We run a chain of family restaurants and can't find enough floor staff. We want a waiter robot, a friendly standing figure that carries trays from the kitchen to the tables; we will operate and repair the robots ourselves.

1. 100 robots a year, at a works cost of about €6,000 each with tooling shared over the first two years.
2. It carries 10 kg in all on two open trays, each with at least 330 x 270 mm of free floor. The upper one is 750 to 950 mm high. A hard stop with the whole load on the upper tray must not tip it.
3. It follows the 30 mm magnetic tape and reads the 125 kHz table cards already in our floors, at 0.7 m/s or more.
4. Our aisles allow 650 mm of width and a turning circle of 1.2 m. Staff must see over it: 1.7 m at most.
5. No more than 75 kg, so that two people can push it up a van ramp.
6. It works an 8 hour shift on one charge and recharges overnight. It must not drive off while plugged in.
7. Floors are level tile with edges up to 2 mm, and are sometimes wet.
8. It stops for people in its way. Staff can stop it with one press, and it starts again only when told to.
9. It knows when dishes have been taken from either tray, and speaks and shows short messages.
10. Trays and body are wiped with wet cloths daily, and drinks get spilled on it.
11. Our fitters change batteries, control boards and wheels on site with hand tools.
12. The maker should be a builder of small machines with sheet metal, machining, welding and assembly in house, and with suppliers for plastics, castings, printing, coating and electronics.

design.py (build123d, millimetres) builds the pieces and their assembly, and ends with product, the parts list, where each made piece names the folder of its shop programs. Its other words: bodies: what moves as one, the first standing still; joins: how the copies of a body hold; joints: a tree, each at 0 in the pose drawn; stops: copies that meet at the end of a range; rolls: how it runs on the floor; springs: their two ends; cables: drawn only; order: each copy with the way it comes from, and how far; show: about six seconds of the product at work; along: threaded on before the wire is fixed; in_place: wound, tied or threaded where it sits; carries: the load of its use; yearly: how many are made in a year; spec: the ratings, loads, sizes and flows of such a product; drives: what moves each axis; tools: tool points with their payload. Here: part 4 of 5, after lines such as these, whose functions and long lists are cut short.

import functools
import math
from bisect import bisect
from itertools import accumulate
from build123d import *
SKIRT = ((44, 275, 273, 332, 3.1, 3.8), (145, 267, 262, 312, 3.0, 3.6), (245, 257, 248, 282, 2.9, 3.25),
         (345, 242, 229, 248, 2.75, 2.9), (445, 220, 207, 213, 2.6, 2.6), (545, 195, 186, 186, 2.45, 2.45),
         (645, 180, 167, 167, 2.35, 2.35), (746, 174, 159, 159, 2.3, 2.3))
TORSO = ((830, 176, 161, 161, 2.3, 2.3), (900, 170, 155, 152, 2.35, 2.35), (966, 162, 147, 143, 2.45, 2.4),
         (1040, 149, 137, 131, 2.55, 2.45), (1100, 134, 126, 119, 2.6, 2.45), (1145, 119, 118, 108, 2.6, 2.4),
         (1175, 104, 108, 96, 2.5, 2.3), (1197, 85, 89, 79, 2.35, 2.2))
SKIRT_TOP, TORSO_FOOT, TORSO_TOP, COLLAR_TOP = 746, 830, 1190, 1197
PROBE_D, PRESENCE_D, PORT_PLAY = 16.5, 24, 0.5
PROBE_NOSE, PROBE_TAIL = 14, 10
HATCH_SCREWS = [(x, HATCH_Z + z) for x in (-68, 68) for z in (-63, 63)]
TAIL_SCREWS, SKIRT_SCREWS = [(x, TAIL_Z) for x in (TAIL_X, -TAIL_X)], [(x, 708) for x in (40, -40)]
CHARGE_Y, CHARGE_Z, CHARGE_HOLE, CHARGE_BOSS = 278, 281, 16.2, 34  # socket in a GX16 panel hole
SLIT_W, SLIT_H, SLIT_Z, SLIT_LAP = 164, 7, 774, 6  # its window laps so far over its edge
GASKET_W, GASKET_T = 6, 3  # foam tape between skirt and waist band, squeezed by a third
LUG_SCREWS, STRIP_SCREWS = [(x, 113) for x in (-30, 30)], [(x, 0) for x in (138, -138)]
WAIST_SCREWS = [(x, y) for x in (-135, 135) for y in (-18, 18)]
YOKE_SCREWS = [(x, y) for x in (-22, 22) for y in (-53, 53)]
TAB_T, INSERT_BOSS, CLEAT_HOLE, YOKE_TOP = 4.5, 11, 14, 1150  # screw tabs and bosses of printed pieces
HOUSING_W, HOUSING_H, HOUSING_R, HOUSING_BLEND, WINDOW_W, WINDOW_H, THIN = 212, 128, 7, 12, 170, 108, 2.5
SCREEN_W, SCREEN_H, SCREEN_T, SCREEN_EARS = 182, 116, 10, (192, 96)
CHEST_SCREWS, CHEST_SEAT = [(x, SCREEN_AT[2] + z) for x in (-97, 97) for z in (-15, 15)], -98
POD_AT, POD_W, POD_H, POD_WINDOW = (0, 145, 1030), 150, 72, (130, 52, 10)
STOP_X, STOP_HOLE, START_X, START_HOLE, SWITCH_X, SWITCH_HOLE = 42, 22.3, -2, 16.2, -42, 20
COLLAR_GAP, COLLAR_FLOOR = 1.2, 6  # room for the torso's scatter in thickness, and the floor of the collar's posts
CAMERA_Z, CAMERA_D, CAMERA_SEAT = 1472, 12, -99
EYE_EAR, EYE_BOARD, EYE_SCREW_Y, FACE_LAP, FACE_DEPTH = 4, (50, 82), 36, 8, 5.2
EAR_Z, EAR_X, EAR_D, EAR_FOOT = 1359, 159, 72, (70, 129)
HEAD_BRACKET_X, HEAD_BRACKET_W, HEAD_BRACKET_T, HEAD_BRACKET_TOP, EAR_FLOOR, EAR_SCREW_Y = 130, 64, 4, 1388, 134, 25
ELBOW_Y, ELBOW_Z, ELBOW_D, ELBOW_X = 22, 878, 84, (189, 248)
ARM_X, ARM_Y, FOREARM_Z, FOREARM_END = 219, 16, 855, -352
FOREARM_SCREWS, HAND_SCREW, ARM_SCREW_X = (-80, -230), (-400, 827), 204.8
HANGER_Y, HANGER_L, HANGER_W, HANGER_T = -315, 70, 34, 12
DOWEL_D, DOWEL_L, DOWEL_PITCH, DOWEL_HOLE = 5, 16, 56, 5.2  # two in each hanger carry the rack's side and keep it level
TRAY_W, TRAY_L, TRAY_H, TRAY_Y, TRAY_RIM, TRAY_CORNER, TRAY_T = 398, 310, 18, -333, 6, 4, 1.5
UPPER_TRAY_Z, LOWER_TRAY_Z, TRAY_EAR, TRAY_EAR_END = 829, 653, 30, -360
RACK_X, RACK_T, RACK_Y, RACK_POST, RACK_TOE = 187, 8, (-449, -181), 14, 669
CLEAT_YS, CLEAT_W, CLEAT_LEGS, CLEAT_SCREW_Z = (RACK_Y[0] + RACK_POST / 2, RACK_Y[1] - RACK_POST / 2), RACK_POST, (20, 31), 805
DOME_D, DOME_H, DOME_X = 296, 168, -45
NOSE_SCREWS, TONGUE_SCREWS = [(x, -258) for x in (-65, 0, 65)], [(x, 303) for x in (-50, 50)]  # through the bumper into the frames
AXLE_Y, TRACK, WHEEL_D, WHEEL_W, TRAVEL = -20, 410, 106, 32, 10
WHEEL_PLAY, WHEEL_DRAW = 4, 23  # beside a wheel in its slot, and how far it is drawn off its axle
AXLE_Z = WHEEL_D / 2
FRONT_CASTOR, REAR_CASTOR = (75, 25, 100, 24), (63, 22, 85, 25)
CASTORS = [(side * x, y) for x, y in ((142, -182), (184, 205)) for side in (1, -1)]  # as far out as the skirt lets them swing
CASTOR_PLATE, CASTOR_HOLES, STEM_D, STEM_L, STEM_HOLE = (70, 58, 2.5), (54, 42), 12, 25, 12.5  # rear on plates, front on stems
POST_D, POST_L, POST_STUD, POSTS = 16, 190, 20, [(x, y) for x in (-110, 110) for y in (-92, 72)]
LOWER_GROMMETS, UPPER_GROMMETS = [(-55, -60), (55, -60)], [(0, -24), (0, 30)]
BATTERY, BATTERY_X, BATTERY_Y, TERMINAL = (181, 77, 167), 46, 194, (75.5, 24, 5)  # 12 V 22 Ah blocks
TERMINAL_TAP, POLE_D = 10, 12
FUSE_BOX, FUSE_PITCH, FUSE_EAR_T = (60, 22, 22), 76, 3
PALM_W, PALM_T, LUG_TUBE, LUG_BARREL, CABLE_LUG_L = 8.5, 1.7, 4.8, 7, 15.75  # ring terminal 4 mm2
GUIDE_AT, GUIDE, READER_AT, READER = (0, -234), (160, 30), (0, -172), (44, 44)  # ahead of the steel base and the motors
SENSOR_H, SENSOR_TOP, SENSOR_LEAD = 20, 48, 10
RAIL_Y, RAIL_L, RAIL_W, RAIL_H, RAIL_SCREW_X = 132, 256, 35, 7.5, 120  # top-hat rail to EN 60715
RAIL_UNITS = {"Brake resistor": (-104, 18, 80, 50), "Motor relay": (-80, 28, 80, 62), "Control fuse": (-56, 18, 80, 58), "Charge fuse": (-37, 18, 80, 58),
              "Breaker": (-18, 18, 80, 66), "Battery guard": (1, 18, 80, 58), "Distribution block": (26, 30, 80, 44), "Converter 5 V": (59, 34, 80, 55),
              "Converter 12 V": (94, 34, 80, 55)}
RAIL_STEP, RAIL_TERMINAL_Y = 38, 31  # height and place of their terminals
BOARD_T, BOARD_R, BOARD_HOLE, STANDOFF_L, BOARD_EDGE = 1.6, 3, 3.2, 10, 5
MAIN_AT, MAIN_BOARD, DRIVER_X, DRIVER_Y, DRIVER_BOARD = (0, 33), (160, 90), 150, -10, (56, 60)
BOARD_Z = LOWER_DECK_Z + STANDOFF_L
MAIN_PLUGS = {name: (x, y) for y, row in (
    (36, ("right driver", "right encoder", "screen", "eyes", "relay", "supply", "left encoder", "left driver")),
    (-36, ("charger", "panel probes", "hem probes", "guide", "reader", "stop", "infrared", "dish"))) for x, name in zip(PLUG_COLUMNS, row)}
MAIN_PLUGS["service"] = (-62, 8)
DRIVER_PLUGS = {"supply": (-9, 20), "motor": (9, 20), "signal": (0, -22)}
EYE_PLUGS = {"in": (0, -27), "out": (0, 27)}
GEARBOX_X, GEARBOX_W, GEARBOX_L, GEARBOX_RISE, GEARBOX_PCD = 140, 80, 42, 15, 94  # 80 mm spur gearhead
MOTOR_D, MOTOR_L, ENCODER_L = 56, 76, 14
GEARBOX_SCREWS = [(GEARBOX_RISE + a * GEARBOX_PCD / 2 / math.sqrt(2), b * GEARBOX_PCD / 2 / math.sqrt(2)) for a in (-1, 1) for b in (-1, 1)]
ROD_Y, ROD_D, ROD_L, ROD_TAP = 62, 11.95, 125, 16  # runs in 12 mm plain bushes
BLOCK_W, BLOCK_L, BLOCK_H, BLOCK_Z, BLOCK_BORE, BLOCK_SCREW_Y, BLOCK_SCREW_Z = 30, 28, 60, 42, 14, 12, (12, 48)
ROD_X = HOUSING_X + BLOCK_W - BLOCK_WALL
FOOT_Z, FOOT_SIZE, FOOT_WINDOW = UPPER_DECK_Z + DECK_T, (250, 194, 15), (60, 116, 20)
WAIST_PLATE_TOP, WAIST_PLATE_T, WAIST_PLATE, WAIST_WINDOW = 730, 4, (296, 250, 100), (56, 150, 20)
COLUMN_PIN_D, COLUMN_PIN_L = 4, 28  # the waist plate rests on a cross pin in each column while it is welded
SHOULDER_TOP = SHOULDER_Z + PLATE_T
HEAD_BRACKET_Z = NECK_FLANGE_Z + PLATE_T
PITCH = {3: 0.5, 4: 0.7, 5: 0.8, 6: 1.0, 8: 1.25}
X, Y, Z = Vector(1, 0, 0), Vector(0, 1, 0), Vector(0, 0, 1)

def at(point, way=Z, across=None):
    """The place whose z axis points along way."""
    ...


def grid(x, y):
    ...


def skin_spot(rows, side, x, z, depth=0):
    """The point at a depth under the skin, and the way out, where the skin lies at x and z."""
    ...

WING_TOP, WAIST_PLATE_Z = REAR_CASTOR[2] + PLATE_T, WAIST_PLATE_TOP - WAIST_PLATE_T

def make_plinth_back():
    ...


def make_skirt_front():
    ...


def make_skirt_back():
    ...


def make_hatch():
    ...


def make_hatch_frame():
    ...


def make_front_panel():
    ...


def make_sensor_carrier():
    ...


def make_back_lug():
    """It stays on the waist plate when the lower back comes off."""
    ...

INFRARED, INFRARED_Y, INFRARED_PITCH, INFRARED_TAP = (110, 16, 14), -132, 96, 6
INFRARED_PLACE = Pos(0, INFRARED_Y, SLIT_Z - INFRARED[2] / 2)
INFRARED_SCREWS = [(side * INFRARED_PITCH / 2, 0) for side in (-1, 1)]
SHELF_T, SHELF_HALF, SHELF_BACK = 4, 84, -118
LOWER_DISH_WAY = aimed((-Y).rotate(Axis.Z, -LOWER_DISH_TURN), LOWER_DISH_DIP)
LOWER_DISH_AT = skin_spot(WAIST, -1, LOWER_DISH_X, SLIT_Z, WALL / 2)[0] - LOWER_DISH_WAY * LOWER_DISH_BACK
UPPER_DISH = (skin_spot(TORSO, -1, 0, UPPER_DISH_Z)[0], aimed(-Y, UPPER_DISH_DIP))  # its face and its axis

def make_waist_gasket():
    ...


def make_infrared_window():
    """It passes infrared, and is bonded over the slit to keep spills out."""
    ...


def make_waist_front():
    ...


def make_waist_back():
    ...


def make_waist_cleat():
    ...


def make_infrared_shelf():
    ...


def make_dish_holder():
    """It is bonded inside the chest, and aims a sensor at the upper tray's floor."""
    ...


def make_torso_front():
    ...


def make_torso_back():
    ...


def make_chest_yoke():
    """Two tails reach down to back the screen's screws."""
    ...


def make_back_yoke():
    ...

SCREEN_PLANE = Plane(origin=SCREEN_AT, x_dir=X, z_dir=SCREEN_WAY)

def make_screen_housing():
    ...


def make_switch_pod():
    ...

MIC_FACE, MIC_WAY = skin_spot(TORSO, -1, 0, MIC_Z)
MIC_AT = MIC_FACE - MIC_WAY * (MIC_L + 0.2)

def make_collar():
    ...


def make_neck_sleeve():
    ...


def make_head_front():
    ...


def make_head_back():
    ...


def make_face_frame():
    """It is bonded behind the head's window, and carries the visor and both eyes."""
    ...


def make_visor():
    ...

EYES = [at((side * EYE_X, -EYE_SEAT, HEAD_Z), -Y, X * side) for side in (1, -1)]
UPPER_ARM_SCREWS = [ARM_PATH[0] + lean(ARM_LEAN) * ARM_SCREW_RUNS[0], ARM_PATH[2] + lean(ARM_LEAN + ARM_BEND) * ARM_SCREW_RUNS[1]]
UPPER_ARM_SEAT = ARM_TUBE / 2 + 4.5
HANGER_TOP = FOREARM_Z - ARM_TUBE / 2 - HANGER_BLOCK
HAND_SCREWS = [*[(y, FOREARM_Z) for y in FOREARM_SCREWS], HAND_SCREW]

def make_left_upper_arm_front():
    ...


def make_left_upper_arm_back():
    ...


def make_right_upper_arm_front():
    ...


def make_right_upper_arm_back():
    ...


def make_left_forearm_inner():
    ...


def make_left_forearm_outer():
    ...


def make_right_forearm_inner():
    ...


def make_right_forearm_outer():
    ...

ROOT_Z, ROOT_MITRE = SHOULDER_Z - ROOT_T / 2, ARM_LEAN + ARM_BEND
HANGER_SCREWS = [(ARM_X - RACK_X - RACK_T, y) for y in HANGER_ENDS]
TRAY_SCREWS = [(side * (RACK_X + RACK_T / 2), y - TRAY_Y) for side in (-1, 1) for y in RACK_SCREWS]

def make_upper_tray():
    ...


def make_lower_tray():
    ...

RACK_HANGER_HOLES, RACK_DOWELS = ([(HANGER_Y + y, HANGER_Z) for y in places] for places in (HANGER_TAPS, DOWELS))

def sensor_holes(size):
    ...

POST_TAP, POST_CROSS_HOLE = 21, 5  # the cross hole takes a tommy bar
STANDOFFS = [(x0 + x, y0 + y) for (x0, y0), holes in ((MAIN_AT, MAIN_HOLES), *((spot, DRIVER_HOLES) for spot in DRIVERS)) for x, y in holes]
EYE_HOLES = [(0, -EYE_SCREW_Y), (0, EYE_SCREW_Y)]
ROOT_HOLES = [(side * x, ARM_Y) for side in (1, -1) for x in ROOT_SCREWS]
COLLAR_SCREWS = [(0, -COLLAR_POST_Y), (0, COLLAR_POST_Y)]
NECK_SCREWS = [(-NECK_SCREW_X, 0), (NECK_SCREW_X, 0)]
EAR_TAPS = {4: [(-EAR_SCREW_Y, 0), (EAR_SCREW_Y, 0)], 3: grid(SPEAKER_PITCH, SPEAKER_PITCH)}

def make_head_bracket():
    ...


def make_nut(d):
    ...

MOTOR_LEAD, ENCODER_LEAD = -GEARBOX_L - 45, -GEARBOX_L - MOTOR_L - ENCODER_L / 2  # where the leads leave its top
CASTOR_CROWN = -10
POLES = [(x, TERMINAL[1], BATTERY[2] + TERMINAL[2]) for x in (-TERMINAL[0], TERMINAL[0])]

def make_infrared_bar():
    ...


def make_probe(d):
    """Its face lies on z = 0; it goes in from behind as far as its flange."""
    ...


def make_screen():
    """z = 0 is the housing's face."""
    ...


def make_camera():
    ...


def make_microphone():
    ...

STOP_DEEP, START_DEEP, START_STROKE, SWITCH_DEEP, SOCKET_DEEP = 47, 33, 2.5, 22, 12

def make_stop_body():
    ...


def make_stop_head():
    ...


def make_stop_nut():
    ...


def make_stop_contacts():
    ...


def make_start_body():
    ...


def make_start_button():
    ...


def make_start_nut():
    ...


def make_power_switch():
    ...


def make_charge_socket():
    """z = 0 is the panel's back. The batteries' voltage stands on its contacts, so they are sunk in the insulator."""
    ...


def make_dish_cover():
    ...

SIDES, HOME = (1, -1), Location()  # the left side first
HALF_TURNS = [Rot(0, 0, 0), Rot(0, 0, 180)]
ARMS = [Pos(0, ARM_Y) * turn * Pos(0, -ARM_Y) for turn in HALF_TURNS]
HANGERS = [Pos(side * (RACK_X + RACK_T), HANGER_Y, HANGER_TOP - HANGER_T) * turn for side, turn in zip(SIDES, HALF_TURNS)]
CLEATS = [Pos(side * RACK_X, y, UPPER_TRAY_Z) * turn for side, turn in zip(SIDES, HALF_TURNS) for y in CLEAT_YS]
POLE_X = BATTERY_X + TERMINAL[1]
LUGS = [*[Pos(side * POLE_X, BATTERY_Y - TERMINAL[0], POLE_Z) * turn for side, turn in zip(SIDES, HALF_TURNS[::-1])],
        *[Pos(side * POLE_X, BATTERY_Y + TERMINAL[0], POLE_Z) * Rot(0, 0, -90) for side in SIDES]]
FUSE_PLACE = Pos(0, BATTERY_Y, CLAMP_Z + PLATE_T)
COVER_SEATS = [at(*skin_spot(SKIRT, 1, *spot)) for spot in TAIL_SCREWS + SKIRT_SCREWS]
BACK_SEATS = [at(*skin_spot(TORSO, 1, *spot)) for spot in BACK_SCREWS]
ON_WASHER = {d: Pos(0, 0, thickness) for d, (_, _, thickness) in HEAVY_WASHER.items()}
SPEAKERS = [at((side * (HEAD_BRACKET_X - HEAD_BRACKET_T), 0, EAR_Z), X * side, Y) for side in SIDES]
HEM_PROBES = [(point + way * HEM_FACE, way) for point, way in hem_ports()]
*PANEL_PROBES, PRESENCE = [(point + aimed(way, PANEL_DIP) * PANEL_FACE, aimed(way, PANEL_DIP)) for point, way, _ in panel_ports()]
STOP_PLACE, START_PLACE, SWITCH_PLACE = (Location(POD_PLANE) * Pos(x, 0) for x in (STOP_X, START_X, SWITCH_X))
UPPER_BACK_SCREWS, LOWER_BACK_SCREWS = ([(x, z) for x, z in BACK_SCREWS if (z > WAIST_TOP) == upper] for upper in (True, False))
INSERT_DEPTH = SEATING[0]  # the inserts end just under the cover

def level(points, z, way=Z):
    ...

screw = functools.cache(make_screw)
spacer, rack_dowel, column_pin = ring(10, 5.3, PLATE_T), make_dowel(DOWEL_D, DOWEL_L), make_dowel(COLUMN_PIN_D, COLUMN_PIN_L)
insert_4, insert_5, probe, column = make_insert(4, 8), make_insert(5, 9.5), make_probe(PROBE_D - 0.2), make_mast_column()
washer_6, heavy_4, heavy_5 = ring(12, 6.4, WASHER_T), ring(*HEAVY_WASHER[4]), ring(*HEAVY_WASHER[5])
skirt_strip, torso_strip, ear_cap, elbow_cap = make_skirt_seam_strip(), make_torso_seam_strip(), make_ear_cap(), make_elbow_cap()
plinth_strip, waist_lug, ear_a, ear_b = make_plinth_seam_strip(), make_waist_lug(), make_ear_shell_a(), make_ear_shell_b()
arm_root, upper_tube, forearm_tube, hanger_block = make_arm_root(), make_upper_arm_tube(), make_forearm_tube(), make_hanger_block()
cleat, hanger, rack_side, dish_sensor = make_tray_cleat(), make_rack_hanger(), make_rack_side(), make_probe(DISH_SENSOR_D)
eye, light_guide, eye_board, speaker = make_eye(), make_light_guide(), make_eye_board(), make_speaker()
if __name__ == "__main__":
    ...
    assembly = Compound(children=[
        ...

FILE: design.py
        HOME * make_plinth_back(),  # Plinth back-1
        HOME * make_skirt_front(),  # Skirt front-1
        HOME * make_skirt_back(),  # Skirt back-1
        *[p * plinth_strip for p in HALF_TURNS],  # Plinth seam strip
        *[p * skirt_strip for p in HALF_TURNS],  # Skirt seam strip
        *[p * heavy_4 for p in level(STRIP_SCREWS, WAIST_PLATE_Z - TAB_T, -Z)],  # Strip washer
        *[p * ON_WASHER[4] * screw("ISO4762 M4x10") for p in level(STRIP_SCREWS, WAIST_PLATE_Z - TAB_T, -Z)],  # Strip screw
        HOME * make_back_lug(),  # Back lug-1
        *[p * heavy_4 for p in level(LUG_SCREWS, WAIST_PLATE_TOP + TAB_T)],  # Lug washer
        *[p * ON_WASHER[4] * screw("ISO4762 M4x10") for p in level(LUG_SCREWS, WAIST_PLATE_TOP + TAB_T)],  # Lug screw
        *[p * Pos(0, 0, -INSERT_DEPTH) * insert_4 for p in COVER_SEATS],  # Cover insert
        *[p * heavy_4 for p in COVER_SEATS],  # Cover washer
        *[p * ON_WASHER[4] * screw("ISO7380 M4x12") for p in COVER_SEATS],  # Cover screw
        HOME * make_front_panel(),  # Front panel-1
        HOME * make_sensor_carrier(),  # Sensor carrier-1
        *[at(*spot) * probe for spot in HEM_PROBES + PANEL_PROBES],  # Ultrasonic probe
        at(*PRESENCE) * make_probe(PRESENCE_D - 0.2),  # Presence sensor-1
        at((0, CHARGE_Y - 2, CHARGE_Z), Y) * make_charge_socket(),  # Charge socket-1
        at((0, CHARGE_Y, CHARGE_Z), Y) * make_nut(16),  # Charge socket nut-1
        HOME * make_hatch_frame(),  # Hatch frame-1
        HOME * make_hatch(),  # Hatch-1
        *[at(*skin_spot(SKIRT, 1, *spot, INSERT_DEPTH)) * insert_4 for spot in HATCH_SCREWS],  # Hatch insert
        *[at(*skin_spot(SKIRT, 1, *spot)) * screw("ISO7380 M4x10") for spot in HATCH_SCREWS],  # Hatch screw
        HOME * make_waist_front(),  # Waist front-1
        HOME * make_infrared_window(),  # Infrared window-1
        HOME * make_waist_back(),  # Waist back-1
        HOME * make_waist_gasket(),  # Waist gasket-1
        *[p * waist_lug for p in HALF_TURNS],  # Waist lug
        HOME * make_waist_cleat(),  # Waist cleat-1
        HOME * make_infrared_shelf(),  # Infrared shelf-1
        *[p * heavy_4 for p in level(WAIST_SCREWS, WAIST_PLATE_TOP + TAB_T)],  # Waist washer
        *[p * ON_WASHER[4] * screw("ISO4762 M4x10") for p in level(WAIST_SCREWS, WAIST_PLATE_TOP + TAB_T)],  # Waist screw
        INFRARED_PLACE * make_infrared_bar(),  # Infrared bar-1
        *[INFRARED_PLACE * p * screw("ISO4762 M3x8") for p in level(INFRARED_SCREWS, -SHELF_T, -Z)],  # Infrared screw
        HOME * make_torso_front(),  # Torso front-1
        HOME * make_torso_back(),  # Torso back-1
        *[p * torso_strip for p in HALF_TURNS],  # Torso seam strip
        HOME * make_chest_yoke(),  # Chest yoke-1
        HOME * make_dish_holder(),  # Dish holder-1
        HOME * make_back_yoke(),  # Back yoke-1
        *[p * heavy_4 for p in level(YOKE_SCREWS, SHOULDER_TOP + TAB_T)],  # Yoke washer
        *[p * ON_WASHER[4] * screw("ISO4762 M4x10") for p in level(YOKE_SCREWS, SHOULDER_TOP + TAB_T)],  # Yoke screw
        *[at(*skin_spot(TORSO, 1, *spot, INSERT_DEPTH)) * insert_4 for spot in UPPER_BACK_SCREWS + LOWER_BACK_SCREWS],  # Back insert
        *[p * heavy_4 for p in BACK_SEATS],  # Back washer
        *[p * ON_WASHER[4] * screw("ISO7380 M4x12") for p in BACK_SEATS],  # Back screw
        HOME * make_screen_housing(),  # Screen housing-1
        Location(SCREEN_PLANE) * make_screen(),  # Touch screen-1
        *[Location(SCREEN_PLANE) * p * screw("TAPPING 2.9x9.5") for p in level(grid(*SCREEN_EARS), -THIN - SCREEN_T, -Z)],  # Screen screw
        *[at((x, CHEST_SEAT, z), Y) * screw("TAPPING 4.2x32") for x, z in CHEST_SCREWS],  # Chest screw
        HOME * make_switch_pod(),  # Switch pod-1
        STOP_PLACE * make_stop_body(),  # Stop button body-1
        STOP_PLACE * make_stop_head(),  # Stop button head-1
        STOP_PLACE * make_stop_nut(),  # Stop button nut-1
        STOP_PLACE * make_stop_contacts(),  # Stop button contacts-1
        START_PLACE * make_start_body(),  # Start button body-1
        START_PLACE * make_start_button(),  # Start button-1
        START_PLACE * make_start_nut(),  # Start button nut-1
        SWITCH_PLACE * make_power_switch(),  # Power switch-1
        HOME * make_collar(),  # Collar-1
        *[p * screw("ISO4762 M4x10") for p in level(COLLAR_SCREWS, SHOULDER_TOP + COLLAR_FLOOR)],  # Collar screw
        Pos(0, 0, COLLAR_TOP) * make_neck_sleeve(),  # Neck sleeve-1
        Pos(0, 0, HEAD_BRACKET_Z) * make_head_bracket(),  # Head bracket-1
        *[p * screw("ISO4762 M5x10") for p in level(NECK_SCREWS, HEAD_BRACKET_Z + HEAD_BRACKET_T)],  # Neck screw
        *[p * speaker for p in SPEAKERS],  # Speaker
        *[p * q * screw("ISO4762 M3x6") for p in SPEAKERS for q in level(EAR_TAPS[3], -2, -Z)],  # Speaker screw
        HOME * make_head_front(),  # Head front-1
        HOME * make_head_back(),  # Head back-1
        *[p * ear_a for p in HALF_TURNS],  # Ear shell A
        *[p * ear_b for p in HALF_TURNS],  # Ear shell B
        HOME * make_face_frame(),  # Face frame-1
        *[at((side * EAR_FLOOR, y, EAR_Z), X * side) * screw("ISO4762 M4x8") for side in SIDES for y, _ in EAR_TAPS[4]],  # Ear screw
        *[at((side * EAR_X, 0, EAR_Z), X * side, Z) * ear_cap for side in SIDES],  # Ear cap
        HOME * make_visor(),  # Visor-1
        *[p * eye for p in EYES],  # Eye
        *[p * light_guide for p in EYES],  # Light guide
        *[p * Pos(0, 0, -EYE_EAR - BOARD_T) * eye_board for p in EYES],  # Eye board
        *[p * q * screw("TAPPING 2.9x13") for p in EYES for q in level(EYE_HOLES, -EYE_EAR - BOARD_T, -Z)],  # Eye screw
        at((0, CAMERA_SEAT, CAMERA_Z), -Y, X) * make_camera(),  # Camera-1
        at(MIC_AT, MIC_WAY) * make_microphone(),  # Microphone-1
        *[p * Pos(0, ARM_Y, ROOT_Z) * arm_root for p in ARMS],  # Arm root
        *[p * screw("ISO4762 M6x16") for p in level(ROOT_HOLES, SHOULDER_TOP)],  # Root screw
        *[p * upper_tube for p in ARMS],  # Upper arm tube
        *[Pos(side * ARM_X, FOREARM_END, FOREARM_Z) * forearm_tube for side in SIDES],  # Forearm tube
        *[Pos(side * ARM_X, HANGER_Y, HANGER_TOP) * hanger_block for side in SIDES],  # Hanger block
        *[p * hanger for p in HANGERS],  # Rack hanger
        *[p * q * screw("ISO10642 M5x20") for p in HANGERS for q in level(HANGER_SCREWS, 0, -Z)],  # Hanger screw
        HOME * make_left_upper_arm_front(),  # Left upper arm front-1
        HOME * make_left_upper_arm_back(),  # Left upper arm back-1
        HOME * make_right_upper_arm_front(),  # Right upper arm front-1
        HOME * make_right_upper_arm_back(),  # Right upper arm back-1
        *[p * at(spot + Y * side * UPPER_ARM_SEAT, Y * side) * screw("TAPPING 3.5x38") for p, side in zip(ARMS, SIDES) for spot in UPPER_ARM_SCREWS],  # Upper arm screw
        HOME * make_left_forearm_inner(),  # Left forearm inner-1
        *[at(*spot) * dish_sensor for spot in (UPPER_DISH, (LOWER_DISH_AT, LOWER_DISH_WAY))],  # Dish sensor
        HOME * make_left_forearm_outer(),  # Left forearm outer-1
        HOME * make_right_forearm_inner(),  # Right forearm inner-1
        HOME * make_right_forearm_outer(),  # Right forearm outer-1
        *[at((side * ARM_SCREW_X, y, z), -X * side) * screw("TAPPING 3.5x38") for side in SIDES for y, z in HAND_SCREWS],  # Forearm screw
        *[at((side * ELBOW_X[1], ELBOW_Y, ELBOW_Z), X * side, Z) * elbow_cap for side in SIDES],  # Elbow cap
        *[at((x, 0, 0), X, Y) * rack_side for x in (RACK_X, -RACK_X - RACK_T)],  # Rack side
        *[at((side * RACK_X, y, z), X * side) * rack_dowel for side in SIDES for y, z in RACK_DOWELS],  # Rack dowel
        *[at((side * RACK_X, y, z), -X * side) * screw("ISO7380 M5x20") for side in SIDES for y, z in RACK_HANGER_HOLES],  # Rack screw
        Pos(0, TRAY_Y, UPPER_TRAY_Z) * make_upper_tray(),  # Upper tray-1
        Pos(0, TRAY_Y, LOWER_TRAY_Z) * make_lower_tray(),  # Lower tray-1
        *[Pos(0, TRAY_Y) * p * screw("ISO7380 M4x8") for p in level(TRAY_SCREWS, LOWER_TRAY_Z, -Z)],  # Tray screw
        *[p * cleat for p in CLEATS],  # Tray cleat
        *[p * at((-TRAY_T, 0, CLEAT_SCREW_Z - UPPER_TRAY_Z), -X) * screw("ISO7380 M4x8") for p in CLEATS],  # Cleat screw
        Pos(DOME_X, TRAY_Y, UPPER_TRAY_Z + TRAY_T) * make_dish_cover(),  # Dish cover-1
    ])


# Leads are drawn taut. Their plugs, sleeves and ties, and the slack that lets a cover be lifted off and unplugged, are left out

BEND = 3.4  # bend radius in cable diameters
RED, BLACK, SIGNAL = "red plastic", "black plastic", "grey plastic"
BOARD_TOP, TERMINAL_Z = BOARD_Z + BOARD_T, FOOT_Z + RAIL_STEP
FRONT, REAR = -1, 1
BACK_LANE_Y, START_LANE_X = 64, -2  # wires to the back panel and the screen's supply rise here


def cable(d, finish, *corners, then=()):
    """Straight runs between corners, with a bend at each; then lists further points on a moving body."""
    corners = [Vector(c) for c in corners]
    ways = [(b - a).normalized() for a, b in zip(corners, corners[1:])]
    points = [(corners[0], ways[0])]
    for corner, before, after in zip(corners[1:], ways, ways[1:]):
        reach = max(BEND * d * math.tan(math.radians(before.get_angle(after)) / 2), 1)
        points += [(corner - before * reach, before), (corner + after * reach, after)]
    stations = [("chassis", *point) for point in [*points, (corners[-1], ways[-1])]] + list(then)
    return {"d": d, "finish": finish, "through": [[body, [round(v, 2) for v in p], [round(v, 3) for v in way]] for body, p, way in stations]}


def lanes(centre, radius, count):
    """Places side by side in a grommet or tube."""
    return [(centre[0] + radius * math.cos(turn), centre[1] + radius * math.sin(turn)) for turn in (2 * math.pi * k / count for k in range(count))]


def rise(spot, *heights):
    return [(spot[0], spot[1], z) for z in heights]


def main_plug(name):
    return MAIN_AT[0] + MAIN_PLUGS[name][0], MAIN_AT[1] + MAIN_PLUGS[name][1]


def driver_plug(side, name):
    return side * DRIVER_X + DRIVER_PLUGS[name][0], DRIVER_Y + DRIVER_PLUGS[name][1]


def terminal(name, end, aside=0):
    return RAIL_UNITS[name][0] + aside, RAIL_Y + end * RAIL_TERMINAL_Y


def from_main(name, height):
    return rise(main_plug(name), BOARD_TOP, height)


def up_from_main(name, lane, height):
    """From the main board up through the upper deck."""
    return [*from_main(name, 250), *rise(SIGNAL_LANES[lane], 390, height)]


def from_rail(name, end, aside, height):
    return rise(terminal(name, end, aside), TERMINAL_Z, height)


def into_probe(probe, shift):
    face, way = probe
    tail = face - way * (PROBE_NOSE + PROBE_TAIL) + Z * shift
    return [tail - way * 22 + Z * 18, tail]


def into_screen(k):
    x, z = lanes((0, 0), 7.5, 6)[k]
    back = SCREEN_PLANE.from_local_coords((x, z, -THIN - SCREEN_T))
    return [(back.X, -75, back.Z), back]


SIGNAL_LANES, POWER_LANES, NECK_LANES = lanes(UPPER_GROMMETS[0], 10, 8), lanes(UPPER_GROMMETS[1], 9, 6), lanes((0, 0), 7, 5)
LEFT_LANES, RIGHT_LANES = lanes(LOWER_GROMMETS[1], 7, 3), lanes(LOWER_GROMMETS[0], 7, 3)


def from_lug(k, length):
    return [(LUGS[k] * Pos(CABLE_LUG_L + x, 0, LUG_TUBE / 2)).position for x in (0, length)]


def battery_lead(side, finish, unit, aside):
    return cable(4, finish, *from_lug(SIDES.index(side), 26), (side * 20, 105, 300), *rise(POWER_LANES[0 if side > 0 else 5], 385, 496 + 4 * side),
                 *from_rail(unit, FRONT, aside, 496 + 4 * side)[::-1])


def battery_link(side):
    """From a rear pole over the clamp to the fuse."""
    mouth = (FUSE_PLACE * Pos(side * FUSE_BOX[0] / 2, 0, 13)).position
    return cable(4, RED, *from_lug(2 + SIDES.index(side), 14), *[(side * POLE_X, BATTERY_Y + y, mouth.Z) for y in (26, 0)], mouth)


def wheel_cables(side):
    hand, ways = ("left", LEFT_LANES) if side > 0 else ("right", RIGHT_LANES)
    top = AXLE_Z + GEARBOX_RISE + MOTOR_D / 2

    def slack(lead, z, bow):
        x = side * (GEARBOX_X + lead)
        return [(f"{hand} carriage", (x + side * bow, AXLE_Y + 40, z + 62), (side * 0.2, 0.5, -0.84)), (f"{hand} carriage", (x, AXLE_Y, z), -Z)]

    return [cable(5, BLACK, *from_rail("Motor relay", FRONT, 3 * side - 6, 481 + 3 * side), *rise(POWER_LANES[4 if side > 0 else 3], 481 + 3 * side, 320),
                  *rise(driver_plug(side, "supply"), 320, BOARD_TOP)),
            cable(5, BLACK, *rise(driver_plug(side, "motor"), BOARD_TOP, 275), *rise(ways[1], 275, 205), then=slack(MOTOR_LEAD, top, 20)),
            cable(4, SIGNAL, *from_main(f"{hand} encoder", 268), *rise(ways[0 if side < 0 else 2], 268, 205), then=slack(ENCODER_LEAD, top - 4, 10)),
            cable(3, SIGNAL, *from_main(f"{hand} driver", 260), *rise(driver_plug(side, "signal"), 260, BOARD_TOP))]


def from_screen(k, height):
    """From the screen up through the neck."""
    return [*into_screen(k)[::-1], *rise(NECK_LANES[k - 1], 1060 + 4 * k, height)]


def eye_plug(k, name):
    plug = (EYES[k] * Pos(*EYE_PLUGS[name], -EYE_EAR - BOARD_T)).position
    return [plug + Y * 35, plug]


def switch_lead(side, unit, aside):
    lane, tab = (-14 + 5 * side, BACK_LANE_Y), (SWITCH_PLACE * Pos(0, 3.5 * side, -SWITCH_DEEP)).position
    return cable(3, RED, *from_rail(unit, REAR, aside, 520), *rise(lane, 520, 990), tab - Y * 35, tab)


def charge_lead(side, finish, unit, aside):
    cup = Vector(3.3 * side, CHARGE_Y - 2 - SOCKET_DEEP, CHARGE_Z)
    return cable(2.5, finish, cup, cup - Y * 40, *rise(POWER_LANES[1 if side > 0 else 2], CHARGE_Z, 512), *from_rail(unit, FRONT, aside, 512)[::-1])


def rail_link(d, finish, start, end, height, row=REAR):
    return cable(d, finish, *from_rail(start[0], row, start[1], height), *from_rail(end[0], row, end[1], height)[::-1])

def harness():
    probes = [PANEL_PROBES + [PRESENCE], HEM_PROBES]
    stop, start = (STOP_PLACE * Pos(0, 0, -STOP_DEEP)).position, [(START_PLACE * Pos(x, 0, -START_DEEP)).position for x in (4, -4)]
    inhibit = Vector(0, CHARGE_Y - 2 - SOCKET_DEEP, CHARGE_Z + 3.5)
    bar_in, bar_out = ([Vector(x, INFRARED_Y + INFRARED[1] / 2 + y, SLIT_Z) for y in (30, 0)] for x in (0, 30))
    upper_dish, lower_dish = ([face - way * (PROBE_NOSE + PROBE_TAIL + run) for run in (22, 0)]
                              for face, way in (UPPER_DISH, (LOWER_DISH_AT, LOWER_DISH_WAY)))
    hem_x = main_plug("hem probes")[0]
    return [
        battery_lead(-1, RED, "Breaker", 0), battery_lead(1, BLACK, "Distribution block", -3), battery_link(1), battery_link(-1),
        charge_lead(-1, RED, "Charge fuse", 0), charge_lead(1, BLACK, "Distribution block", 3),
        cable(2.5, SIGNAL, *from_main("charger", 300), (-70, 110, 300), (-40, 180, 300), inhibit - Y * 35, inhibit),
        cable(2.5, "green plastic", *from_rail("Distribution block", FRONT, 10, 520), *rise((RAIL_SCREW_X + 4, RAIL_Y), 520, FOOT_Z + 1)),
        rail_link(2.5, RED, ("Charge fuse", -4), ("Breaker", -4), 472), switch_lead(-1, "Breaker", 4), switch_lead(1, "Battery guard", 0),
        rail_link(3, RED, ("Battery guard", -4), ("Distribution block", -8), 470, FRONT),
        cable(2.5, BLACK, *from_rail("Battery guard", REAR, 5, 490), *from_rail("Distribution block", FRONT, 7, 490)[::-1]),
        rail_link(5, BLACK, ("Distribution block", -9), ("Motor relay", 2), 532), rail_link(3, BLACK, ("Motor relay", -2), ("Brake resistor", 0), 472),
        rail_link(4, BLACK, ("Distribution block", 4), ("Converter 5 V", 0), 474),
        rail_link(4, BLACK, ("Distribution block", -2), ("Converter 12 V", 0), 482),
        rail_link(2.5, RED, ("Distribution block", -13), ("Control fuse", 7), 524), rail_link(2.5, RED, ("Motor relay", 10), ("Control fuse", 3), 472),
        rail_link(2.5, "yellow plastic", ("Control fuse", -5), ("Motor relay", 2), 470, FRONT),
        cable(4, "yellow plastic", *from_rail("Control fuse", FRONT, 5, 505), *rise((6, BACK_LANE_Y), 505, stop.Z - 40), stop - Y * 25, stop),
        cable(2.5, "yellow plastic", stop + Z * 12, stop + Z * 12 - Y * 22, start[0] - Y * 36, start[0]),
        cable(2.5, "yellow plastic", *from_rail("Motor relay", REAR, 6, 505), *rise((START_LANE_X, BACK_LANE_Y), 545, start[1].Z), start[1] - Y * 25, start[1]),
        cable(3, SIGNAL, *up_from_main("stop", 6, 800), (28, BACK_LANE_Y, 985), stop - Z * 12 - Y * 22, stop - Z * 12),
        cable(4, SIGNAL, *up_from_main("relay", 2, 528), (-28, 58, 528), *from_rail("Control fuse", FRONT, 0, 528)[::-1]),
        cable(4, BLACK, *up_from_main("supply", 1, 490), *from_rail("Converter 5 V", FRONT, 0, 490)[::-1]),
        cable(4, BLACK, *from_rail("Converter 12 V", FRONT, 0, 520), *rise((18, BACK_LANE_Y), 520, 1010), *into_screen(0)),
        cable(4, SIGNAL, *up_from_main("screen", 4, 1000), *into_screen(5)),
        *wheel_cables(1), *wheel_cables(-1), cable(3, SIGNAL, *up_from_main("dish", 0, 960), *upper_dish),
        # These two pass over the lower deck's front edge, away from the motors' leads
        cable(4, SIGNAL, *from_main("guide", 256), (main_plug("guide")[0], READER_AT[1], 256), *rise(GUIDE_AT, 150, SENSOR_TOP)),
        cable(4, SIGNAL, *from_main("reader", 256), *rise(READER_AT, 250, SENSOR_TOP)),
        cable(3, SIGNAL, *from_main("hem probes", 262), *rise((hem_x, -200), 262, 150), (CASTORS[1][0], -200, 150), *into_probe(HEM_PROBES[0], 5)),
        cable(3, SIGNAL, *up_from_main("panel probes", 5, 520), *into_probe(PANEL_PROBES[0], 5)),
        *[cable(3, SIGNAL, *into_probe(a, 0)[::-1], *into_probe(b, 5)) for chain in probes for a, b in zip(chain, chain[1:])],
        cable(3, SIGNAL, *up_from_main("infrared", 7, SLIT_Z), *bar_in), cable(3, SIGNAL, *bar_out[::-1], *lower_dish),
        cable(4, SIGNAL, *up_from_main("eyes", 3, 980), *rise(NECK_LANES[4], 1040, 1350), *eye_plug(0, "in")),
        cable(4, SIGNAL, *eye_plug(0, "out")[::-1], *eye_plug(1, "in")),
        cable(3, BLACK, *from_screen(1, EAR_Z), (HEAD_BRACKET_X - HEAD_BRACKET_T - 20, 0, EAR_Z)),
        cable(3, BLACK, *from_screen(3, EAR_Z), (HEAD_BRACKET_T + 20 - HEAD_BRACKET_X, 0, EAR_Z)),
        cable(3, BLACK, *from_screen(2, 1440), (0, CAMERA_SEAT + 45, CAMERA_Z), (0, CAMERA_SEAT + 5, CAMERA_Z)),
        cable(2.5, BLACK, *into_screen(4)[::-1], *rise((-42, -80), 1080, 1135), MIC_AT - MIC_WAY * 22, MIC_AT),
    ]


# ======== The product ========

WHITE, BLUE, GREY, DARK, FRAME = "white paint", "#1668d6 paint", "#66615f paint", "#3a3a3e paint", "black paint"
STEEL, STRONG_STEEL, BAR, SHEET = "mild steel S235", "structural steel S355", "aluminium 6061-T6", "aluminium 5052-H32"
MOTOR = "geared DC motor 24 V 25 W, 80 mm spur gearbox 20:1, 150 rpm, Hall encoder"
CASTOR = "swivel castor, top plate 70 x 58, 63 x 22 polyurethane, 60 kg"
STEM_CASTOR = "swivel castor, stem M12 x 25, 75 x 25 polyurethane, 100 high, 24 offset, 60 kg"
STOP = "emergency stop button 22 mm, 40 mm head, twist release, 2 NC"
START = "panel push button 16 mm, momentary, flush, 3 A"
SOCKET = "charge socket, round, 16 mm panel hole, 3 female contacts, 7 A"


def made(material, finish, *names, **more):
    return {name: {"folder": name.lower().replace(" ", "_"), "material": material, "finish": finish, **more} for name in names}


def standard(size, *names):
    return {name: {"bought": size} for name in names}


def unit(bought, material, finish, grams, **more):
    return {"bought": bought, "material": material, "finish": finish, "grams": grams, **more}


def thread(d, start, end, male=False, pitch=None):
    return {"male": male, "d": d, "pitch": pitch or PITCH[d], "from": list(start), "to": list(end)}


def copies(name, first, last=None):
    return [f"{name}-{k}" for k in range(first, (last or first) + 1)]


def share(name, count, k):
    """The copies of the k-th of several like groups, which have count each."""
    return copies(name, count * (k - 1) + 1, count * k)


def put(what, way=None, travel=30):
    step = {"put": [what] if isinstance(what, str) else what}
    return step if way is None else {**step, "from": [round(v, 4) for v in way], "travel": travel}


def group(name, *steps):
    return {"group": name, "steps": list(steps)}


def each(names, ways, travel=30):
    return [put(name, way, travel) for name, way in zip(names, ways)]


HANDS = {1: "left", 2: "right"}
# Each corner's castor: its place, its sizes, and its fork and wheel
CORNERS = {f"{end} {hand}": (spots[k - 1], castor, f"{name} fork-{k}", f"{name} wheel-{k}") for end, spots, castor, name in (
    ("front", CASTORS[:2], FRONT_CASTOR, "Front castor"), ("rear", CASTORS[2:], REAR_CASTOR, "Castor")) for k, hand in HANDS.items()}
PROBE_WAYS = [way for _, way in HEM_PROBES + PANEL_PROBES]
HATCH_WAYS, COVER_WAYS = ([skin_spot(SKIRT, 1, *spot)[1] for spot in spots] for spots in (HATCH_SCREWS, TAIL_SCREWS + SKIRT_SCREWS))


def back_ways(spots):
    return [skin_spot(TORSO, 1, *spot)[1] for spot in spots]


def drive_steps(k):
    """The bearings are pressed on the bare axle. The blocks' screws come last, once the tied rods have set the blocks' places."""
    out = X * SIDES[k - 1]
    first, second = (2 * k - 1, 2 * k)
    return [
        *[step for n in (first, second) for step in (
            group(f"slide {n}", put(f"Slide block-{n}"), *each(share("Bush", 2, n), (-Z, Z), 20)), put(f"@slide {n}", Z, 145))],
        group(f"axle {k}", put(f"Axle-{k}"), put([f"Bearing inner ring-{first}", f"Bearing outer ring-{first}"], out, 55), put(f"Spacer ring-{first}", out, 45),
              put([f"Bearing inner ring-{second}", f"Bearing outer ring-{second}"], out, 40), put(f"Coupling key-{k}", Z, 10), put(f"Coupling axle hub-{k}", -out)),
        group(f"cartridge {k}", put(f"Bearing housing-{k}"), put(f"@axle {k}", out, 55), put(f"Circlip-{k}", out)),
        group(f"drive {k}", put(f"Motor bracket-{k}"), put([f"Gearmotor-{k}", f"Gearmotor shaft-{k}"], -out), put(share("Gearbox screw", 4, k), out),
              put(f"Coupling motor hub-{k}", out), put(f"Coupling disc-{k}", out), put(f"@cartridge {k}", out), put(share("Housing screw", 4, k), out),
              put(f"Spacer ring-{second}", out), put(f"Key-{k}", Z, 10)),
        put(f"@drive {k}", Z, 160), put(share("Wheel spring", 2, k), Z, 80), put(share("Spring seat", 2, k), Z, 70), put(f"Rod tie-{k}", Z),
        put(share("Rod nut", 2, k), Z), put(share("Block screw", 4, k), -out)]


def wheel_steps(k):
    """A wheel is changed with the drive left in place: it is drawn along its slot, and lifted out."""
    out = X * SIDES[k - 1]
    return [group(f"wheel {k}", put(f"Wheel hub-{k}"), {"put": [f"Tyre-{k}"], "in_place": "poured"}),  # pressed and cured round the hub
            {"put": [f"@wheel {k}"], "path": [list(move) for move in (out * WHEEL_DRAW, Z * 28, out * WHEEL_DRAW, Z * 60, out * 100)]},
            put(f"End washer-{k}", out, 10), put(f"Axle screw-{k}", out), put(f"Splash guard-{k}", Z, 80), put(share("Guard screw", 2, k), Z)]


def castor_steps(k):
    return [put([f"Front castor {part}-{k}" for part in ("stem", "fork", "wheel")], -Z, 110), put(f"Front castor nut-{k}", Z),
            put([f"Castor {part}-{k}" for part in ("plate", "fork", "wheel")], -Z, 70), put(share("Castor screw", 4, k), Z), put(share("Castor nut", 4, k), -Z)]


def tail_steps(k):
    return [group(f"tail {k}", put(f"{HANDS[k].capitalize()} tail post-1"), put(f"Cover insert-{k}", COVER_WAYS[k - 1])),
            put(f"@tail {k}", Z), put(f"Tail washer-{k}", Z), put(f"Tail screw-{k}", Z)]


def arm_steps(k):
    """One screw holds each arm, and lets it swing until the trays are on. The rack's side goes on its dowels before any tray is in the driver's way."""
    out, hand = X * SIDES[k - 1], HANDS[k].capitalize()
    return [group(f"hanger {k}", put(f"Rack hanger-{k}"), put(share("Rack dowel", 2, k), -out, 15)),
            group(f"arm {k}", put(f"Upper arm tube-{k}"), put(f"Arm root-{k}", -out), put(f"Forearm tube-{k}", -Y), put(f"Hanger block-{k}", -Z),
                  put(f"@hanger {k}", -Z), put(share("Hanger screw", 2, k), -Z),
                  put(f"{hand} upper arm front-1", -Y, 60), put(f"{hand} upper arm back-1", Y, 60), put(share("Upper arm screw", 2, k), Y, 70),
                  put(f"{hand} forearm inner-1", -out, 50),
                  put(f"{hand} forearm outer-1", out, 50), put(share("Forearm screw", 3, k), -out, 45), put(f"Elbow cap-{k}", out, 20)),
            put(f"@arm {k}", out, 160), put(share("Root screw", 4, k)[1], Z, 100), put(f"Rack side-{k}", -out), put(share("Rack screw", 2, k), -out)]


def eye_steps(k):
    return [group(f"eye {k}", put(f"Eye-{k}"), put(f"Light guide-{k}", Y, 40)), put(f"@eye {k}", Y, 60), put(f"Eye board-{k}", Y),
            put(share("Eye screw", 2, k), Y)]


def drive_joins(k):
    return [[f"Tyre-{k}", f"Wheel hub-{k}", "overmould"], [f"Circlip-{k}", f"Bearing housing-{k}", "snap"],
            *[[ring, f"Axle-{k}", "press"] for ring in share("Bearing inner ring", 2, k)],
            *[[bush, f"Slide block-{n}", "press"] for n in (2 * k - 1, 2 * k) for bush in share("Bush", 2, n)]]


def joined(how, host, *names):
    return [[name if "-" in name else f"{name}-1", host if "-" in host else f"{host}-1", how] for name in names]


product = {
    "name": "Restaurant waiter robot",
    "yearly": 100,
    "pieces": {
        **made("ABS", GREY, "Bumper", "Plinth front", "Plinth back"),
        **made("ABS", WHITE, "Skirt front", "Skirt back", "Hatch", "Torso front", "Torso back", "Head front", "Head back"),
        **made("ABS", BLUE, "Front panel"),
        **made("ABS", DARK, "Waist front", "Waist back"),
        **made("acrylic", "#716c69 plastic", "Visor"),
        **made("acrylic", "black plastic", "Infrared window"),
        **made("PA12", GREY, "Collar", "Neck sleeve"),
        **made("PA12", FRAME, "Eye"),
        **made("PA12", WHITE, "Screen housing", "Switch pod", "Ear shell A", "Ear shell B", "Ear cap", "Elbow cap",
               *[f"{hand} {part}" for hand in ("Left", "Right") for part in ("upper arm front", "upper arm back", "forearm inner", "forearm outer")]),
        **made("PA12", "white plastic", "Left front leg", "Right front leg", "Left probe strap", "Right probe strap", "Socket strap", "Plinth seam strip",
               "Skirt seam strip", "Torso seam strip", "Left tail post", "Right tail post", "Back lug", "Hatch frame", "Sensor carrier", "Sensor cradle",
               "Waist lug", "Waist cleat", "Infrared shelf", "Chest yoke", "Back yoke", "Dish holder", "Face frame"),
        **made("resin", "#28b4ff plastic", "Light guide"),
        **made(STEEL, FRAME, "Base plate", "Mast foot", "Mast column", "Waist plate", "Neck tube", "Neck flange", "Upper arm tube", "Forearm tube",
               "Hanger block", "Rear frame"),
        **made(STRONG_STEEL, FRAME, "Shoulder plate", "Arm root"),
        **made(STEEL, "zinc steel", "Rod tie", "Battery tray", "Battery clamp", "Motor bracket", "End washer"),
        **made("free-cutting steel 11SMnPb30", "zinc steel", "Deck post",
               threads=[thread(8, (0, 0, 0), (0, 0, POST_TAP)), thread(8, (0, 0, POST_L + 2), (0, 0, POST_L + POST_STUD), male=True)]),
        **made("free-cutting steel 11SMnPb30", "zinc steel", "Battery post"),
        **made("free-cutting steel 11SMnPb30", "blackened steel", "Spacer ring"),
        **made("steel C45", "blackened steel", "Axle"),
        **made("stainless steel 303", "stainless steel", "Guide rod"),
        **made("spring steel", "spring steel", "Wheel spring"),
        **made("rubber NR", "black rubber", "Tyre", "Buffer ring"),
        **made("foam", "black foam", "Battery pad"),
        **made(BAR, "aluminium", "Bearing housing", "Wheel hub", "Slide block", "Spring seat", "Rack hanger", "Front frame"),
        **made(BAR, "#e4e6e8 paint", "Rack side"),
        **made(SHEET, "aluminium", "Lower deck", "Upper deck", "Splash guard", "Head bracket"),
        **made("stainless steel 304", "stainless steel", "Upper tray", "Lower tray", "Tray cleat"),
        **made("FR4", "green plastic", "Main board", "Motor driver", "Eye board"),
        "Gearmotor": unit(MOTOR, "aluminium", "dark grey paint", 1860, threads=[thread(5, (x, y, 0), (x, y, -12)) for x, y in GEARBOX_SCREWS]),
        "Gearmotor shaft": unit(MOTOR, "steel", "steel", 36),
        **{f"Coupling {end} hub": unit("Oldham coupling hub 25 mm, bore 10 with keyway and set screw", "aluminium", "aluminium", 15) for end in ("motor", "axle")},
        "Coupling disc": unit("Oldham coupling disc 25 mm, through bore, 4 N m", "acetal", "black plastic", 3),
        "Coupling key": unit("parallel key DIN6885 A 3 x 3 x 10, steel C45", "steel C45", "steel", 0.7),
        "Front castor stem": unit(STEM_CASTOR, "steel", "zinc steel", 70, threads=[thread(STEM_D, (0, 0, 0), (0, 0, STEM_L), male=True, pitch=1.75)]),
        "Front castor fork": unit(STEM_CASTOR, "steel", "zinc steel", 160),
        "Front castor wheel": unit(STEM_CASTOR, "polyurethane", "grey rubber", 125),
        "Nose spacer": unit("round spacer M5 x 5, bore 5.3, outside 10, nylon", "pa6", "white plastic", 0.3),
        "Castor plate": unit(CASTOR, "steel", "zinc steel", 110),
        "Castor fork": unit(CASTOR, "steel", "zinc steel", 140),
        "Castor wheel": unit(CASTOR, "polyurethane", "grey rubber", 85),
        "Bush": unit("flanged plain bush 12 x 14 x 15, flange 20, plastic", "filled pa6 with solid lubricant", "dark grey plastic", 1.1),
        "Circlip": unit("bore circlip DIN 472 32 x 1.2, groove 33.7 x 1.3", "spring steel", "blackened spring steel", 2.3),
        "Key": unit("parallel key DIN6885 A 5 x 5 x 12, steel C45", "steel C45", "steel", 2.1),
        "Grommet": unit("rubber grommet for a 40 mm hole, 40 x 32, 3 mm panel", "rubber", "black rubber", 7),
        "Battery": unit("sealed lead-acid battery 12 V 22 Ah, 181 x 77 x 167, M5 terminals", "ABS", "black plastic", 6200,
                        threads=[thread(5, (x, y, z), (x, y, z - TERMINAL_TAP)) for x, y, z in POLES]),
        "Battery fuse": unit("covered MIDI fuse holder with bolt-down fuse 23 A 32 V", "PA6", "black plastic", 40),
        "Cable lug": unit("bare ring terminal 4 mm2, M5", "copper, tinned", "tin", 1.5),
        "Terminal boot": unit("rubber battery terminal boot for a 12 mm pole", "rubber", "black rubber", 3),
        "Waist gasket": unit(f"self-adhesive closed-cell EPDM foam tape {GASKET_W} x {GASKET_T}", "foam", "black foam", 3),
        "Rail": unit(f"top-hat rail 35 x 7.5 to EN 60715, {RAIL_L} long", "steel", "zinc steel", 83),
        "Battery guard": unit("rail low-voltage cut-off for 24 V lead batteries, 20 A, opens at 21.5 V", "PA6", "grey plastic", 80),
        "Brake resistor": unit("rail braking resistor 3.3 ohm, aluminium case", "aluminium", "aluminium", 110),
        "Charge fuse": unit("rail fuse holder with 10 x 38 fuse, 6 A", "PA6", "light grey plastic", 60),
        "Control fuse": unit("rail fuse holder, two poles, with two 5 x 20 fuses 1 A, high breaking capacity", "PA6", "light grey plastic", 45),
        "Breaker": unit("miniature circuit breaker 10 A 60 V DC, one pole", "PA6", "white plastic", 110),
        "Distribution block": unit("rail distribution block, two poles, 40 A", "PA6", "grey plastic", 90),
        "Motor relay": unit("rail relay, coil 24 V DC 0.5 W with diode, two changeover contacts 16 A, AgSnO2, 80 A inrush", "PA6", "light grey plastic", 90),
        "Converter 5 V": unit("rail DC-DC converter 24 V to 5 V, 3 A, short-circuit proof", "PC", "dark grey plastic", 120),
        "Converter 12 V": unit("rail DC-DC converter 24 V to 12 V, 2.5 A, short-circuit proof", "PC", "dark grey plastic", 120),
        "Guide sensor": unit("magnetic guide sensor, 16 points, 5 V 0.3 W, RS-485", "aluminium", "black paint", 190,
                             threads=[thread(4, (x, y, SENSOR_H), (x, y, SENSOR_H - 9)) for x, y in sensor_holes(GUIDE)]),
        "Card reader": unit("RFID landmark reader 125 kHz, 5 V 0.4 W, RS-485", "ABS", "black plastic", 70,
                            threads=[thread(4, (x, y, SENSOR_H), (x, y, SENSOR_H - 9)) for x, y in sensor_holes(READER)]),
        "Ultrasonic probe": unit("ultrasonic distance sensor 40 kHz, 16.5 mm hole, 5 V 0.1 W, RS-485", "ABS", "black plastic", 9),
        "Presence sensor": unit("infrared presence sensor, 24 mm hole, 5 V 0.1 W, RS-485", "ABS", "black plastic", 14),
        "Infrared bar": unit("infrared time-of-flight sensor bar, 60 x 16 degrees in zones, 2 m, 5 V 0.5 W, RS-485", "PC", "black plastic", 35,
                             threads=[thread(3, (x, y, 0), (x, y, INFRARED_TAP)) for x, y in INFRARED_SCREWS]),
        "Dish sensor": unit("infrared distance sensor, 10 mm hole, 5 V 0.1 W, RS-485", "ABS", "black plastic", 5),
        "Touch screen": unit("open-frame touch computer, 8 inch, 12 V 8 W, with Wi-Fi and audio amplifier", "glass", "#1c2430 plastic", 420),
        "Camera": unit("USB camera module 5 V 0.5 W, 12 mm lens", "PC", "black plastic", 8),
        "Microphone": unit("electret microphone 9.7 mm with lead, 2 V", "aluminium", "aluminium", 0.6),
        "Speaker": unit("loudspeaker 40 mm, 4 ohm 3 W, square frame", "steel", "black paint", 38),
        "Stop button body": unit(STOP, "pa6", "black plastic", 14, threads=[thread(22, (0, 0, -13), (0, 0, -0.5), male=True, pitch=1.5)]),
        "Stop button head": unit(STOP, "pa6", "red plastic", 14),
        "Stop button nut": unit(STOP, "pa6", "grey plastic", 4, threads=[thread(22, (0, 0, -8), (0, 0, -2), pitch=1.5)]),
        "Stop button contacts": unit(STOP, "pa6", "grey plastic", 28),
        "Start button body": unit(START, "stainless steel 304", "stainless steel", 13.7, threads=[thread(16, (0, 0, 0), (0, 0, -15), male=True, pitch=1)]),
        "Start button": unit(START, "stainless steel 304", "stainless steel", 2.3),
        "Start button nut": unit(START, "nickel brass", "nickel", 2.4, threads=[thread(16, (0, 0, -2), (0, 0, -5), pitch=1)]),
        "Power switch": unit("round rocker switch, hole 20, on-off, 10 A 250 V", "pa6", "black plastic", 5.7),
        "Charge socket": unit(SOCKET, "zinc alloy, nickel plated", "nickel", 12, threads=[thread(16, (0, 0, 0), (0, 0, 11.5), male=True, pitch=1)]),
        "Charge socket nut": unit(SOCKET, "brass, nickel plated", "nickel", 1.4, threads=[thread(16, (0, 0, 0), (0, 0, 2), pitch=1)]),
        "Dish cover": unit("clear dish cover, 296 mm", "PC", "clear", 340, prop=True),
        **standard("BEARING 6002", "Bearing inner ring", "Bearing outer ring"),
        **standard("ISO4762 M3x6", "Board screw", "Speaker screw"),
        **standard("ISO4762 M3x8", "Infrared screw"),
        **standard("ISO4762 M4x6", "Guard screw"),
        **standard("ISO4762 M4x8", "Fuse screw", "Ear screw"),
        **standard("ISO4762 M4x10", "Housing screw", "Sensor screw", "Lug screw", "Strip screw", "Waist screw", "Yoke screw", "Collar screw", "Rail screw"),
        **standard("ISO4762 M5x8", "Terminal screw"),
        **standard("ISO4762 M5x10", "Neck screw"),
        **standard("ISO4762 M5x12", "Gearbox screw"),
        **standard("ISO4762 M5x16", "Block screw"),
        **standard("ISO4762 M6x16", "Axle screw", "Root screw"),
        **standard("ISO7380 M4x8", "Tray screw", "Cleat screw"),
        **standard("ISO7380 M4x10", "Hatch screw"),
        **standard("ISO7380 M4x12", "Cover screw", "Back screw"),
        **standard("ISO7380 M5x8", "Bumper screw"),
        **standard("ISO7380 M5x12", "Tail screw", "Cradle screw"),
        **standard("ISO7380 M5x16", "Leg screw", "Nose screw", "Tongue screw"),
        **standard("ISO7380 M5x20", "Rack screw"),
        **standard("ISO7380 M6x16", "Rod screw", "Clamp screw", "Castor screw", "Frame screw"),
        **standard("ISO7380 M8x20", "Post screw"),
        **standard("ISO10642 M5x20", "Hanger screw"),
        **standard("TAPPING 2.9x9.5", "Screen screw"),
        **standard("TAPPING 2.9x13", "Eye screw"),
        **standard("TAPPING 3.5x38", "Upper arm screw", "Forearm screw"),
        **standard("TAPPING 4.2x32", "Chest screw"),
        **standard("ISO10511 M4", "Rail nut"),
        **standard("ISO7040 M6", "Castor nut"),
        **standard("ISO7040 M8", "Rod nut", "Mast nut"),
        **standard("ISO7040 M12", "Front castor nut"),
        **standard(f"ISO2338 {COLUMN_PIN_D}x{COLUMN_PIN_L}", "Column pin"),
        **standard(f"ISO2338 {DOWEL_D}x{DOWEL_L}", "Rack dowel"),
        **standard("ISO7089 M6", "Rod washer"),
        **standard("ISO7089 M8", "Mast washer"),
        **{f"{name} washer": unit("heavy washer DIN 7349 for M4, 4.3 x 12 x 1.6, zinc steel", "steel", "zinc steel", 1.2)
           for name in ("Lug", "Strip", "Waist", "Yoke", "Cover", "Back")},
        **{f"{name} washer": unit("heavy washer DIN 7349 for M5, 5.3 x 15 x 2, zinc steel", "steel", "zinc steel", 2.4)
           for name in ("Leg", "Tail")},
        **standard("INSERT M4x8", "Hatch insert", "Back insert", "Cover insert"),
        **standard("INSERT M5x9.5", "Leg insert"),
        **standard(f"STANDOFF M3x{STANDOFF_L}", "Standoff"),
    },
    "bodies": {
        "chassis": ["Base plate-1"],
        **{f"{hand} carriage": [name for piece, count in (
            ("Motor bracket", 1), ("Gearmotor", 1), ("Gearbox screw", 4), ("Bearing housing", 1), ("Housing screw", 4), ("Bearing outer ring", 2),
            ("Circlip", 1), ("Slide block", 2), ("Bush", 4), ("Block screw", 4)) for name in share(piece, count, k)] for k, hand in HANDS.items()},
        **{f"{hand} wheel": [name for piece, count in (
            ("Gearmotor shaft", 1), ("Coupling motor hub", 1), ("Coupling disc", 1), ("Coupling axle hub", 1), ("Coupling key", 1), ("Axle", 1),
            ("Bearing inner ring", 2), ("Spacer ring", 2), ("Key", 1), ("Wheel hub", 1), ("Tyre", 1),
            ("End washer", 1), ("Axle screw", 1)) for name in share(piece, count, k)] for k, hand in HANDS.items()},
        **{f"{corner} fork": [fork] for corner, (*_, fork, _) in CORNERS.items()},
        **{f"{corner} castor": [wheel] for corner, (*_, wheel) in CORNERS.items()},
        "stop button": ["Stop button head-1"],
        "start button": ["Start button-1"],
    },
    # Screws in the drives, frames, rods, posts, arm roots, hangers and rack go in with medium thread-locker, which no join names
    # The glue of probes, presence and dish sensors, camera and microphone is a bead of silicone, which is cut to change them
    # The brass inserts are not pressed cold but set with a hot tip
    "joins": [
        *drive_joins(1), *drive_joins(2),
        *joined("press", "Lower deck", *copies("Standoff", 1, len(STANDOFFS))),
        *joined("glue", "Base plate", *copies("Buffer ring", 1, 4)),
        *joined("glue", "Front frame", *copies("Nose spacer", 1, len(NOSE_SCREWS))),
        *joined("glue", "Battery clamp", "Battery pad"),
        *[[f"Terminal boot-{n}", f"Battery-{2 - n % 2}", "press"] for n in range(1, 5)],
        *joined("snap", "Rail", *RAIL_UNITS),
        *[join for plate in ("Mast foot", "Waist plate", "Shoulder plate") for join in joined("weld", plate, *copies("Mast column", 1, 4))],
        *[[f"Column pin-{n}", f"Mast column-{n}", "press"] for n in range(1, 5)],
        *joined("weld", "Neck tube", "Shoulder plate", "Neck flange"),
        *[join for k in HANDS for join in joined("weld", f"Upper arm tube-{k}", f"Arm root-{k}", f"Forearm tube-{k}")],
        *[[f"Hanger block-{k}", f"Forearm tube-{k}", "weld"] for k in HANDS],
        *[join for k in HANDS for join in joined("press", f"Rack hanger-{k}", *share("Rack dowel", 2, k))],
        *joined("weld", "Upper tray", *copies("Tray cleat", 1, 4)),
        *joined("glue", "Right probe strap", *copies("Ultrasonic probe", 1, 3)),
        *joined("glue", "Left probe strap", *copies("Ultrasonic probe", 4, 6)),
        *joined("glue", "Skirt front", "Plinth front", "Front panel", "Sensor carrier", "Left front leg", "Right front leg", "Left probe strap",
                "Right probe strap", *copies("Plinth seam strip", 1, 2), *copies("Skirt seam strip", 1, 2)),
        *joined("glue", "Sensor carrier", "Presence sensor", *copies("Ultrasonic probe", 7, 9)),
        *joined("glue", "Skirt back", "Plinth back", "Hatch frame", "Socket strap"),
        *joined("glue", "Waist front", "Waist gasket", "Infrared shelf", "Infrared window", *copies("Waist lug", 1, 2)),
        *joined("glue", "Waist back", "Waist gasket", "Waist cleat", *copies("Waist lug", 1, 2)),
        *joined("glue", "Torso front", "Chest yoke", "Dish holder", "Microphone", *copies("Torso seam strip", 1, 2)),
        *joined("glue", "Dish holder", "Dish sensor-1"),
        *joined("glue", "Infrared shelf", "Dish sensor-2"),
        *joined("glue", "Torso back", "Switch pod"),
        *joined("glue", "Collar", "Neck sleeve"),
        *joined("glue", "Head front", "Face frame", "Camera", "Ear shell A-1", "Ear shell B-2"),
        *joined("glue", "Head back", "Ear shell B-1", "Ear shell A-2"),
        *joined("glue", "Face frame", "Visor"),
        *[[f"Light guide-{k}", f"Eye-{k}", "glue"] for k in HANDS],
        *[join for k, hand in HANDS.items() for join in (
            *joined("press", f"{hand.capitalize()} front leg", f"Leg insert-{k}"),
            *joined("press", f"{hand.capitalize()} tail post", f"Cover insert-{k}"))],
        *joined("press", "Back lug", *copies("Cover insert", 3, 4)),
        *joined("press", "Hatch frame", *copies("Hatch insert", 1, 4)),
        *joined("press", "Back yoke", *copies("Back insert", 1, 2)),
        *joined("press", "Waist cleat", *copies("Back insert", 3, 4)),
        *joined("snap", "Switch pod", "Power switch"),
        *[[f"Ear cap-{k}", f"Ear shell {half}-{k}", "snap"] for k in HANDS for half in "AB"],
        *[[f"Elbow cap-{k}", f"{hand.capitalize()} forearm outer-1", "snap"] for k, hand in HANDS.items()],
        *joined("rests", "Upper tray", "Dish cover"),
    ],
    "joints": [
        *[{"name": f"{hand} suspension", "type": "slide", "on": "chassis", "moves": f"{hand} carriage", "at": [side * ROD_X, AXLE_Y + ROD_Y, BLOCK_Z],
           "axis": [0, 0, 1], "range": [-TRAVEL, TRAVEL]} for hand, side in zip(HANDS.values(), SIDES)],
        *[{"name": f"{hand} wheel", "type": "hinge", "on": f"{hand} carriage", "moves": f"{hand} wheel", "at": [side * TRACK / 2, AXLE_Y, AXLE_Z],
           "axis": [1, 0, 0]} for hand, side in zip(HANDS.values(), SIDES)],
        *[{"name": f"{corner} swivel", "type": "hinge", "on": "chassis", "moves": f"{corner} fork", "at": [x, y, height + CASTOR_CROWN],
           "axis": [0, 0, 1]} for corner, ((x, y), (_, _, height, _), *_) in CORNERS.items()],
        *[{"name": f"{corner} castor", "type": "hinge", "on": f"{corner} fork", "moves": f"{corner} castor", "at": [x, y + trail, d / 2],
           "axis": [1, 0, 0]} for corner, ((x, y), (d, _, _, trail), *_) in CORNERS.items()],
        # The button latches when pushed, and is twisted to let go; only its stroke is listed
        {"name": "emergency stop", "type": "slide", "on": "chassis", "moves": "stop button", "at": [STOP_X, POD_AT[1] + 39, POD_AT[2]],
         "axis": [0, -1, 0], "range": [0, 5]},
        {"name": "start", "type": "slide", "on": "chassis", "moves": "start button", "at": [START_X, POD_AT[1] + 2, POD_AT[2]],
         "axis": [0, -1, 0], "range": [0, START_STROKE]},
    ],
    "stops": [stop for k, hand in HANDS.items() for stop in (
        {"joint": f"{hand} suspension", "at": -TRAVEL, "between": [f"Bush-{4 * k - 3}", f"Buffer ring-{2 * k - 1}"]},
        {"joint": f"{hand} suspension", "at": TRAVEL, "between": [f"Bush-{4 * k - 2}", f"Spring seat-{2 * k - 1}"]})],
